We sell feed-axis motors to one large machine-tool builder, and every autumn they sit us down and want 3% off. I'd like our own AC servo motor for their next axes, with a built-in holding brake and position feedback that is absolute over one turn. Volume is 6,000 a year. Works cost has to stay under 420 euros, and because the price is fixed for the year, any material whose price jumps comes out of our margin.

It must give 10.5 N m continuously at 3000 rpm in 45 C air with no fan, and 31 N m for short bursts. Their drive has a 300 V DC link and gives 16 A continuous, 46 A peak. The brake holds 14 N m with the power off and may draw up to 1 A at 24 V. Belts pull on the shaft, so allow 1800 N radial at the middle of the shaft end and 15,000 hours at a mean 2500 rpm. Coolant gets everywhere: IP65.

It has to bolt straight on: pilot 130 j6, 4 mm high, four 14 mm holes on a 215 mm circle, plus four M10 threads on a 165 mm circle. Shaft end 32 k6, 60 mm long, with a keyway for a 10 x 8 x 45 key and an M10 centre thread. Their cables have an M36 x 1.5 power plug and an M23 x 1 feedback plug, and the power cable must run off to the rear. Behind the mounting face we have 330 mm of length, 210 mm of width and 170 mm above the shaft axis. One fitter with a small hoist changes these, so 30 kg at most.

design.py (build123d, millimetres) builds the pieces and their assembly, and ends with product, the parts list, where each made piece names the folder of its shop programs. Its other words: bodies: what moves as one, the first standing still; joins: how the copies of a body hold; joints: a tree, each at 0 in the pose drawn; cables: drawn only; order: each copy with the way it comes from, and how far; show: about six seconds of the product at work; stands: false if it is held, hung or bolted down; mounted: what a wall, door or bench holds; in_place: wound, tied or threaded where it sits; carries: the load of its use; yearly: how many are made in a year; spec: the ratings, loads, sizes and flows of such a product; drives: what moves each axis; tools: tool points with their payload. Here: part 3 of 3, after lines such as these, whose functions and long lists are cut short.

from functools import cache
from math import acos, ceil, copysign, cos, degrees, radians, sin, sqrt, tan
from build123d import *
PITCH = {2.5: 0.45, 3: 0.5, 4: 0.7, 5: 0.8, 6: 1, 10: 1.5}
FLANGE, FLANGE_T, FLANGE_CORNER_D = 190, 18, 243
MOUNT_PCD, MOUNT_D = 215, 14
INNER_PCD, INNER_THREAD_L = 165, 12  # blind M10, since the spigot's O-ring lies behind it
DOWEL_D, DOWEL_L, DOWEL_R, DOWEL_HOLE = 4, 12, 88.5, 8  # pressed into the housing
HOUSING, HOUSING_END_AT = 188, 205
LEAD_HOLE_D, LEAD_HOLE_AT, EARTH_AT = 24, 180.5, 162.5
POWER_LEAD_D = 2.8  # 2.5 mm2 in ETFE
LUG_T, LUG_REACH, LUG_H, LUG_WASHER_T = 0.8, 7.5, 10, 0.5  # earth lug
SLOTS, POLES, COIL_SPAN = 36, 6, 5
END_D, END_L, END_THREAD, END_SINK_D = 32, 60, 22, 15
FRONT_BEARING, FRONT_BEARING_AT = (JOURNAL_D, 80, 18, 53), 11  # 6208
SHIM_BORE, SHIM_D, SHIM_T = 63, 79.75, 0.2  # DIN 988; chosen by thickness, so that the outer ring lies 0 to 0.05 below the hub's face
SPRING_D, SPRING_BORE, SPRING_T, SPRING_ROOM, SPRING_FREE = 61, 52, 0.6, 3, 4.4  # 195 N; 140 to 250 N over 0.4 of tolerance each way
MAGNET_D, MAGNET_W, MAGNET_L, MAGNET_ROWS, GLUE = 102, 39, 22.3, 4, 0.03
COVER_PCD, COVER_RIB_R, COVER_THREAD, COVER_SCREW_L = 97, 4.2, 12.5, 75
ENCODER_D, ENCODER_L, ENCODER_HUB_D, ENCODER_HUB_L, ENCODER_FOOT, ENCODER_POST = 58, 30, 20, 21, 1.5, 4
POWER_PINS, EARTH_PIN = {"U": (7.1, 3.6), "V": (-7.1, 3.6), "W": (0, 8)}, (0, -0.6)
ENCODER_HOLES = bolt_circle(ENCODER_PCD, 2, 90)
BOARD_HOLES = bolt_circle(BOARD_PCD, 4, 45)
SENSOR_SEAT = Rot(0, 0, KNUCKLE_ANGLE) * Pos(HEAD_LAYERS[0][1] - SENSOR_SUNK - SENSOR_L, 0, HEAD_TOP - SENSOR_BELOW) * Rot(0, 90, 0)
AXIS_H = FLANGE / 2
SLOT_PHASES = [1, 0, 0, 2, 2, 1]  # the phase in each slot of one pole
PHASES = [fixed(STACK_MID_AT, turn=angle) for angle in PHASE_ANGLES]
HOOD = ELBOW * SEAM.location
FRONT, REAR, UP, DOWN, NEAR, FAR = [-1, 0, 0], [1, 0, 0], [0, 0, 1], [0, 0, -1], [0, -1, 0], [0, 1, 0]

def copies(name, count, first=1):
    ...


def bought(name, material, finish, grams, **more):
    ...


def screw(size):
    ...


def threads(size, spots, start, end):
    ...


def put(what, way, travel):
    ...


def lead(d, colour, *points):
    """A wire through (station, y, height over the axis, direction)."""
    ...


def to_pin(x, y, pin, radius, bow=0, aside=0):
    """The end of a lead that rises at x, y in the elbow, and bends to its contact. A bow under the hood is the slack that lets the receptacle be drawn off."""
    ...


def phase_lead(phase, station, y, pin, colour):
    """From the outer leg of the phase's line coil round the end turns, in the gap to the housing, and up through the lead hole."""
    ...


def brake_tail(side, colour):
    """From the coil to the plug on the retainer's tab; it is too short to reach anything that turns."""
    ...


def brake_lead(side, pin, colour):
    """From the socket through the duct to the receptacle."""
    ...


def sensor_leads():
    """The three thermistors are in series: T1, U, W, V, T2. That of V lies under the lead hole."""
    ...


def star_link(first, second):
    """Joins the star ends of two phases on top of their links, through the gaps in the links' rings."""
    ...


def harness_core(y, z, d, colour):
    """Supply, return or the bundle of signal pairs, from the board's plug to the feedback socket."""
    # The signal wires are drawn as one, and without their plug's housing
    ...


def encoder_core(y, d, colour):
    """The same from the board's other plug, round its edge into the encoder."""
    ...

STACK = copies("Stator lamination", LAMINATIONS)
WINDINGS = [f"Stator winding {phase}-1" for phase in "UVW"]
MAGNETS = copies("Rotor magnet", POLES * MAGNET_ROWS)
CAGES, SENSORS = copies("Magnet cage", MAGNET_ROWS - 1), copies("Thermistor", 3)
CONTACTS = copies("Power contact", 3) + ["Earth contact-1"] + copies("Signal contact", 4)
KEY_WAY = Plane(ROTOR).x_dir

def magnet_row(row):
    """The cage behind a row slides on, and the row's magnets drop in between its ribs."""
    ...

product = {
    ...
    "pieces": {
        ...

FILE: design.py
        "Rear bearing inner": bought("ball bearing 6206-2Z C3 30x62x16, polyurea grease for 160 C", "bearing steel 100Cr6", "steel", 60),
        "Rear bearing outer": bought("ball bearing 6206-2Z C3 30x62x16, polyurea grease for 160 C", "bearing steel 100Cr6", "steel", 140),
        "Bearing shim": bought(f"shim ring DIN 988 {SHIM_BORE}x{FRONT_BEARING[1]}x{SHIM_T}, graded by thickness from 0.15 to 0.3", "spring steel", "steel", 3),
        # Spread to 48, it passes the seal's 50 mm shoulder; its two turns are drawn as one
        "Front circlip": bought("spiral retaining ring 40x1.75 without lugs, graded by thickness, for a DIN 471 circlip groove", "spring steel", "blackened steel", 6, flexible=True),
        "Rear circlip": bought("circlip DIN 471 30x1.5", "spring steel", "blackened steel", 3.5, flexible=True),
        "Wave spring": bought(f"wave spring washer {SPRING_BORE}x{SPRING_D}x{SPRING_T}, four waves, free height {SPRING_FREE}", "spring steel", "blackened steel", 3.8, flexible=True),
        "Shaft seal": bought("radial shaft seal DIN 3760 A 40x52x7 FKM", "rubber FKM", "#6e3a3c plastic", 12),
        "Brake body": bought("flange and inner pole of permanent-magnet holding brake 14 Nm", "steel", "zinc steel", 350),
        "Brake outer pole": bought("outer pole of holding brake 14 Nm", "steel", "zinc steel", 155),
        "Brake ring magnet": bought("ring magnet N38SH, magnetised axially, of holding brake 14 Nm", "neodymium", "nickel", 22),
        "Brake coil": bought("potted coil 24 V DC 18 W of holding brake 14 Nm", "copper", "copper", 115),
        "Brake armature": bought("armature with spring and hub, bore 42 H7, for 14 Nm holding brake", "steel", "steel", 400),
        "Brake plug": bought("blind-mating panel plug, 2 poles, keyed, 60 V 3 A, to 150 C", "PPS-GF40", "black plastic", 1.5),
        "Brake socket": bought("blind-mating socket, 2 poles, keyed, 60 V 3 A, to 150 C", "PPS-GF40", "black plastic", 2),
        "Encoder body": bought("optical single-turn absolute encoder 58 mm, sin/cos, to 115 C, 5 V 0.5 W", "aluminium", "aluminium", 200,
                               threads=threads(3, ENCODER_HOLES, 0, 7) + threads(2.5, BOARD_HOLES, ENCODER_L + ENCODER_POST, ENCODER_L + ENCODER_POST - 6)),
        "Encoder hub": bought("optical single-turn absolute encoder 58 mm, sin/cos, to 115 C, 5 V 0.5 W", "stainless steel 303", "stainless steel", 50),
        "Power receptacle": bought("flange receptacle shell M36x1.5", "brass", "nickel", 75),
        "Contact insert": bought("connector insert, 3 + PE + 4 ways, 600 V", "PBT-GF30 V0", "black plastic", 10),
        "Power contact": bought("crimp pin contact 3.6 mm, 60 A", "brass", "gold", 2.5),
        "Earth contact": bought("leading earth crimp pin contact 3.6 mm, 60 A", "brass", "gold", 2.7),
        "Signal contact": bought("crimp pin contact 1.6 mm, 10 A", "brass", "gold", 0.5),
        "Feedback socket": bought("flange receptacle M23x1, 12 pins", "brass", "nickel", 35),
        "Earth lug": bought("ring terminal M4, 2.5 mm2, angled", "copper", "tin", 2),
        "Earth washer": {"bought": "DIN137 M4", "finish": "zinc steel"},
        "Lead sleeve": bought("glass-fibre insulating sleeve 23 x 0.5, class F, cut 12 long", "glass fibre", "#d8c9a0 plastic", 0.7),
        "Front O-ring": {"bought": "ORING 160x2", "material": "rubber FKM"},
        "Rear O-ring": {"bought": "ORING 162x2", "material": "rubber FKM"},
        "Bearing O-ring": {"bought": "ORING 62x1.5", "material": "rubber FKM"},
        "Front bearing O-ring": {"bought": "ORING 80x1.5", "material": "rubber FKM"},
        "Cover O-ring": {"bought": "ORING 85x1.5", "material": "rubber FKM"},
        "Dowel": {"bought": f"ISO2338 {DOWEL_D}x{DOWEL_L}"},
        "Shield screw": screw("M6x25"),
        "Brake screw": screw("M5x25"),
        "Plug screw": screw("M3x8"),
        "Cover screw": bought(f"pan-head machine screw DIN 7985 M4x{COVER_SCREW_L}", "bolt steel 23MnB4", "blackened steel", 7,
                              threads=[{"male": True, "d": 4, "pitch": PITCH[4], "from": [0, 0, 25 - COVER_SCREW_L], "to": [0, 0, -COVER_SCREW_L]}]),
        "Coupling screw": screw("M3x6"),
        "Encoder screw": screw("M5x16"),
        "Board screw": screw("M2.5x6"),
        "Socket screw": screw("M2.5x8"),
        "Lock washer": bought("toothed lock washer DIN 6798 A 3.2, captive on its screw", "spring steel", "blackened steel", 0.05),
        "Elbow screw": screw("M3x12"),
        "Receptacle screw": screw("M3x10"),
        "Hood screw": screw("M3x12"),
        "Earth screw": {"bought": "ISO4762 M4x10", "finish": "zinc steel"},
        "Drive rivet": bought("round-head grooved pin ISO 8746 2x5", "stainless steel 304", "stainless steel", 0.2),
        "Hot-surface sign": bought("self-adhesive hot-surface sign ISO 7010-W017, 50 wide, laminated polyester, oil-resistant, to 150 C", "PET", "yellow plastic", 0.3),
    },
    "bodies": {
        "stator": ["Housing-1"],
        "rotor": ["Shaft-1", "Brake key-1", "Core key-1", "Rotor core-1", *MAGNETS, *CAGES, *copies("End plate", 2),
                  *copies("Edge ring", 2), "Rotor bandage-1", *copies("Balance weight", 2),
                  "Front bearing inner-1", "Rear bearing inner-1", "Front circlip-1", "Rear circlip-1",
                  "Brake armature-1", "Brake spacer-1", "Encoder hub-1", "Encoder screw-1"],
    },
    "joins": [
        # The insulated sheets are bonded under pressure with a thin epoxy, so that no weld shorts the stack
        *[[a, b, "glue"] for a, b in zip(STACK, STACK[1:])],
        *[[sheet, "Housing-1", "press"] for sheet in STACK],  # shrunk in with the housing at 150 C
        # The impregnating resin bonds liners, wedges, windings, sensors, duct and socket
        *[[name, STACK[0], "glue"] for name in copies("Slot liner", SLOTS)],
        *[[f"{name}-{k + 1}", WINDINGS[SLOT_PHASES[k % 6]], "glue"] for name in ("Slot liner", "Slot wedge") for k in range(SLOTS)],
        *[[sensor, winding, "glue"] for sensor, winding in zip(SENSORS, WINDINGS)],
        *[["Brake socket-1", name, "glue"] for name in ("Lead duct-1", WINDINGS[1])],
        *[[name, "Shaft-1", "press"] for name in ("Brake key-1", "Core key-1", "Rotor core-1", "Brake armature-1",
                                                  "Front bearing inner-1", "Rear bearing inner-1")],
        ["Front bearing outer-1", "Front shield-1", "press"],
        *[[name, "Shaft-1", "snap"] for name in ("Front circlip-1", "Rear circlip-1")],
        *[[name, "Rotor core-1", "press"] for name in copies("End plate", 2)],
        *[[name, "Rotor core-1", "glue"] for name in MAGNETS + CAGES],
        *[["Rotor bandage-1", name, "glue"] for name in MAGNETS + copies("End plate", 2)],
        *[[name, "Rotor bandage-1", "press"] for name in copies("Edge ring", 2)],  # shrunk on at 180 C, over roving that is still dry and gives
        *[[f"{name}-{k}", f"End plate-{k}", "glue"] for name in ("Edge ring", "Balance weight") for k in (1, 2)],
        *[[name, pole, "glue"] for name in ("Brake coil-1", "Brake ring magnet-1") for pole in ("Brake body-1", "Brake outer pole-1")],
        ["Contact insert-1", "Power receptacle-1", "press"],
        *[[name, "Contact insert-1", "press"] for name in CONTACTS],
        ["Shaft seal-1", "Front shield-1", "press"],
        ["Lead sleeve-1", "Housing-1", "glue"],
        ["Hot-surface sign-1", "Housing-1", "glue"],
        # Thread-locking compound on all that turns or lies by the rotor; on the brake's screws it also seals their holes, which open into the flange's recess
        *[[name, "Front shield-1", "glue"] for name in copies("Brake screw", 4)],
        *[[name, "Bearing retainer-1", "glue"] for name in copies("Plug screw", 2)],
        ["Encoder screw-1", "Shaft-1", "glue"],
        *[[name, "Housing-1", "press"] for name in copies("Dowel", 2) + copies("Drive rivet", 2)],
    ],
    "joints": [{"name": "shaft", "type": "hinge", "on": "stator", "moves": "rotor", "at": [0, 0, AXIS_H], "axis": REAR}],
    "drives": [{"joint": "shaft", "by": [WINDINGS[0], MAGNETS[0]], "rated": 10.5, "peak": 31, "speed": 18000, "brake": True}],
    "tools": [{"on": "Shaft-1", "at": [-END_L / 2, 0, AXIS_H], "payload_kg": 180}],
    # At 1800 N the front bearing lasts 20,000 hours at a mean 2500 rpm
    "carries": [{"on": ["Shaft-1"], "newtons": 1800}],
    # Rails, all from the drive in its cabinet, which also holds the stop circuit:
    #   U, V, W   inverter on a 300 V DC link, 16 A rated, 46 A peak     power receptacle, 2.5 mm2 leads, windings in star
    #   PE        protective earth                                       leading pin, 2.5 mm2 lead, lug on bare metal of the housing; bare lands and toothed washers bond elbow, hood and shell
    #   B+, B-    brake output, 24 V DC, 0.75 A; no power, brake on      power receptacle, 0.5 mm2 leads in the duct, socket, plug, coil
    #   T1, T2    temperature input, under 2 mA                          power receptacle, 0.25 mm2 leads, a thermistor in each phase
    #   +8 V      feedback supply, 0.11 A                                feedback socket, harness, feedback board (5 V regulator, data memory), encoder
    "cables": [
        phase_lead(0, LEAD_HOLE_AT + 4, 4, "U", "black"), phase_lead(1, LEAD_HOLE_AT - 4, -4, "V", "blue"), phase_lead(2, LEAD_HOLE_AT, 0, "W", "brown"),
        star_link(0, 2), star_link(1, 2),
        lead(POWER_LEAD_D, "green", (EARTH_AT, LUG_REACH, HOUSING / 2 + LUG_H, UP), *to_pin(EARTH_AT, LUG_REACH / 2, EARTH_PIN, 14)[1:]),
        brake_tail(1, "red"), brake_tail(-1, "blue"), brake_lead(1, "B+", "red"), brake_lead(-1, "B-", "blue"),
        *sensor_leads(),
        harness_core(-4, -4, 1, "red"), harness_core(-2, -2, 1, "black"), harness_core(2, 3, 2.5, "grey"),
        encoder_core(-3, 1, "red"), encoder_core(-1, 1, "black"), encoder_core(2, 2.5, "grey"),
    ],
    "order": [
        {"group": "wound stator", "steps": [
            {"put": STACK[:1]},
            *[put(sheet, REAR, 10) for sheet in STACK[1:]],
            put(copies("Slot liner", SLOTS), REAR, 110),
            # The inserting machine pushes the wedges in together with the coils, whose end turns are then pressed to shape
            put(copies("Slot wedge", SLOTS), REAR, 110),
            *[{"put": [name], "in_place": "wound"} for name in WINDINGS],
            *[put(name, Plane(phase * SENSOR_SEAT).z_dir, 20) for name, phase in zip(SENSORS, PHASES)],
            # The duct comes with the brake's leads in it
            put("Lead duct-1", UP, 20),
            put("Brake socket-1", FRONT, 20)]},
        # The magnets are glued unmagnetised; the bandage is soaked and cured with its rings on, and then the rotor is magnetised
        {"group": "magnet rotor", "steps": [
            {"put": ["Shaft-1"]},
            put(["Core key-1", "Brake key-1"], KEY_WAY, 20),
            put("Rotor core-1", REAR, 190),
            put("End plate-1", FRONT, 150),
            *[step for row in range(MAGNET_ROWS) for step in magnet_row(row)],
            put("End plate-2", REAR, 100),
            {"put": ["Rotor bandage-1"], "in_place": "wound"},
            put("Edge ring-1", FRONT, 150),
            put("Edge ring-2", REAR, 100),
            put("Brake armature-1", FRONT, 140),
            put("Brake spacer-1", FRONT, 120),
            # Balanced in two planes to G2.5, 30 g mm in each, with half a key in the shaft end; the machine gives each dab's mass and angle
            put("Balance weight-1", FRONT, 160),
            put("Balance weight-2", REAR, 100),
            put(["Rear bearing inner-1", "Rear bearing outer-1"], REAR, 60),
            put("Rear circlip-1", REAR, 40)]},
        # The brake's maker pots these four, and sells them as one with the armature
        {"group": "brake", "steps": [
            {"put": ["Brake body-1"]},
            put("Brake ring magnet-1", REAR, 30),
            put("Brake outer pole-1", REAR, 30),
            put("Brake coil-1", REAR, 30)]},

        {"group": "drive end", "steps": [
            {"put": ["Front shield-1"]},
            # The seat's depth and the bearing's width are gauged, and give the shim's thickness
            put("Bearing shim-1", REAR, 30),
            put("Front bearing O-ring-1", REAR, 30),
            put(["Front bearing inner-1", "Front bearing outer-1"], REAR, 30),
            put("Bearing retainer-1", REAR, 20),
            put("@brake", REAR, 20),
            put(copies("Brake screw", 4), REAR, 60),
            put("Brake plug-1", REAR, 20),
            put(copies("Plug screw", 2), REAR, 30),
            put("Front O-ring-1", REAR, 60),
            put("@magnet rotor", REAR, 130),
            put("Front circlip-1", FRONT, 80),
            put("Shaft seal-1", FRONT, 80)]},
        {"group": "feedback unit", "steps": [
            {"put": ["Encoder body-1", "Encoder hub-1"]},
            put("Encoder coupling-1", FRONT, 20),
            put(copies("Coupling screw", 2, 3), FRONT, 20),
            put("Feedback board-1", REAR, 20),
            put(copies("Board screw", 4), REAR, 20)]},
        {"group": "lid", "steps": [
            {"put": ["Cover lid-1"]},
            put("Cover O-ring-2", FRONT, 20)]},
        {"group": "rear end", "steps": [
            {"put": ["Rear shield-1"]},
            put("Rear O-ring-1", FRONT, 20),
            put("Cover O-ring-1", REAR, 20),
            put("Wave spring-1", FRONT, 40),
            put("Bearing O-ring-1", FRONT, 30)]},
        {"put": ["Housing-1"]},
        # A fixture clocks the stator by its duct. Its leads lie back along the end turns, and are drawn up through the lead hole once the housing has cooled
        put("@wound stator", REAR, 180),
        put("Lead sleeve-1", UP, 20),
        put("Dowel-1", FRONT, 20),
        put("Dowel-2", REAR, 20),
        # Spigot and dowel find the housing first, and then the brake's plug enters its socket
        put("@drive end", FRONT, 250),
        put(copies("Shield screw", 4), FRONT, 40),
        put("@rear end", REAR, 70),
        put(copies("Shield screw", 4, 5), REAR, 40),
        put("Earth lug-1", UP, 20),
        put("Earth washer-1", UP, 20),
        put("Earth screw-1", UP, 30),
        put("Base gasket-1", UP, 20),
        put("Elbow-1", UP, 30),
        put(copies("Lock washer", 4), UP, 70),
        put(copies("Elbow screw", 4), UP, 70),
        put("Receptacle gasket-1", REAR, 20),
        # The leads are drawn out of the mouth, their contacts crimped on in the open and pushed into the insert; the slack goes back under the hood
        {"group": "receptacle", "steps": [
            {"put": ["Power receptacle-1"]},
            put("Contact insert-1", REAR, 40),
            put(CONTACTS, FRONT, 40)]},
        put("@receptacle", REAR, 30),
        put(copies("Lock washer", 4, 5), REAR, 40),
        put(copies("Receptacle screw", 4), REAR, 40),
        put("Hood gasket-1", Plane(HOOD).z_dir, 30),
        put("Elbow hood-1", Plane(HOOD).z_dir, 30),
        put(copies("Lock washer", 2, 9), Plane(HOOD).z_dir, 40),
        put(copies("Hood screw", 2), Plane(HOOD).z_dir, 40),
        put("@feedback unit", REAR, 40),
        put("Encoder screw-1", REAR, 50),
        put(copies("Coupling screw", 2), REAR, 50),
        put("Cover tube-1", REAR, 70),
        put("Socket gasket-1", FAR, 20),
        put("Feedback socket-1", FAR, 20),
        put(copies("Socket screw", 4), FAR, 30),
        put("@lid", REAR, 30),
        put(copies("Cover screw", 4), REAR, 100),
        put("Rating plate-1", NEAR, 20),
        put(copies("Drive rivet", 2), NEAR, 20),
        put("Hot-surface sign-1", UP, 20),
    ],
    "show": [{"move": {"shaft": 90}, "seconds": 0.6}, {"move": {"shaft": 180}, "seconds": 0.6}, {"move": {"shaft": -180}, "seconds": 1},
             {"move": {"shaft": 720}, "seconds": 2.4, "steady": True}, {"move": {"shaft": 0}, "seconds": 1.6}],
    "stands": False,
    "mounted": ["Front shield-1"],
    # 25 kg, and 1 kg for the brake; the watts are rated torque times rated speed
    "spec": {"grams": 26000, "size": [None, FLANGE, None], "volts": 300, "watts": 3300, "ip": 65,
             "mates": [["Front shield-1", f"PCD {MOUNT_PCD}"], ["Front shield-1", f"PCD {INNER_PCD}"], ["Shaft-1", "M10"]],
             "loads": [{"on": "Shaft-1", "newtons": 1800, "way": DOWN, "at": [-END_L / 2, 0, AXIS_H]}, {"joint": "shaft", "newton_metres": 31}]},
}
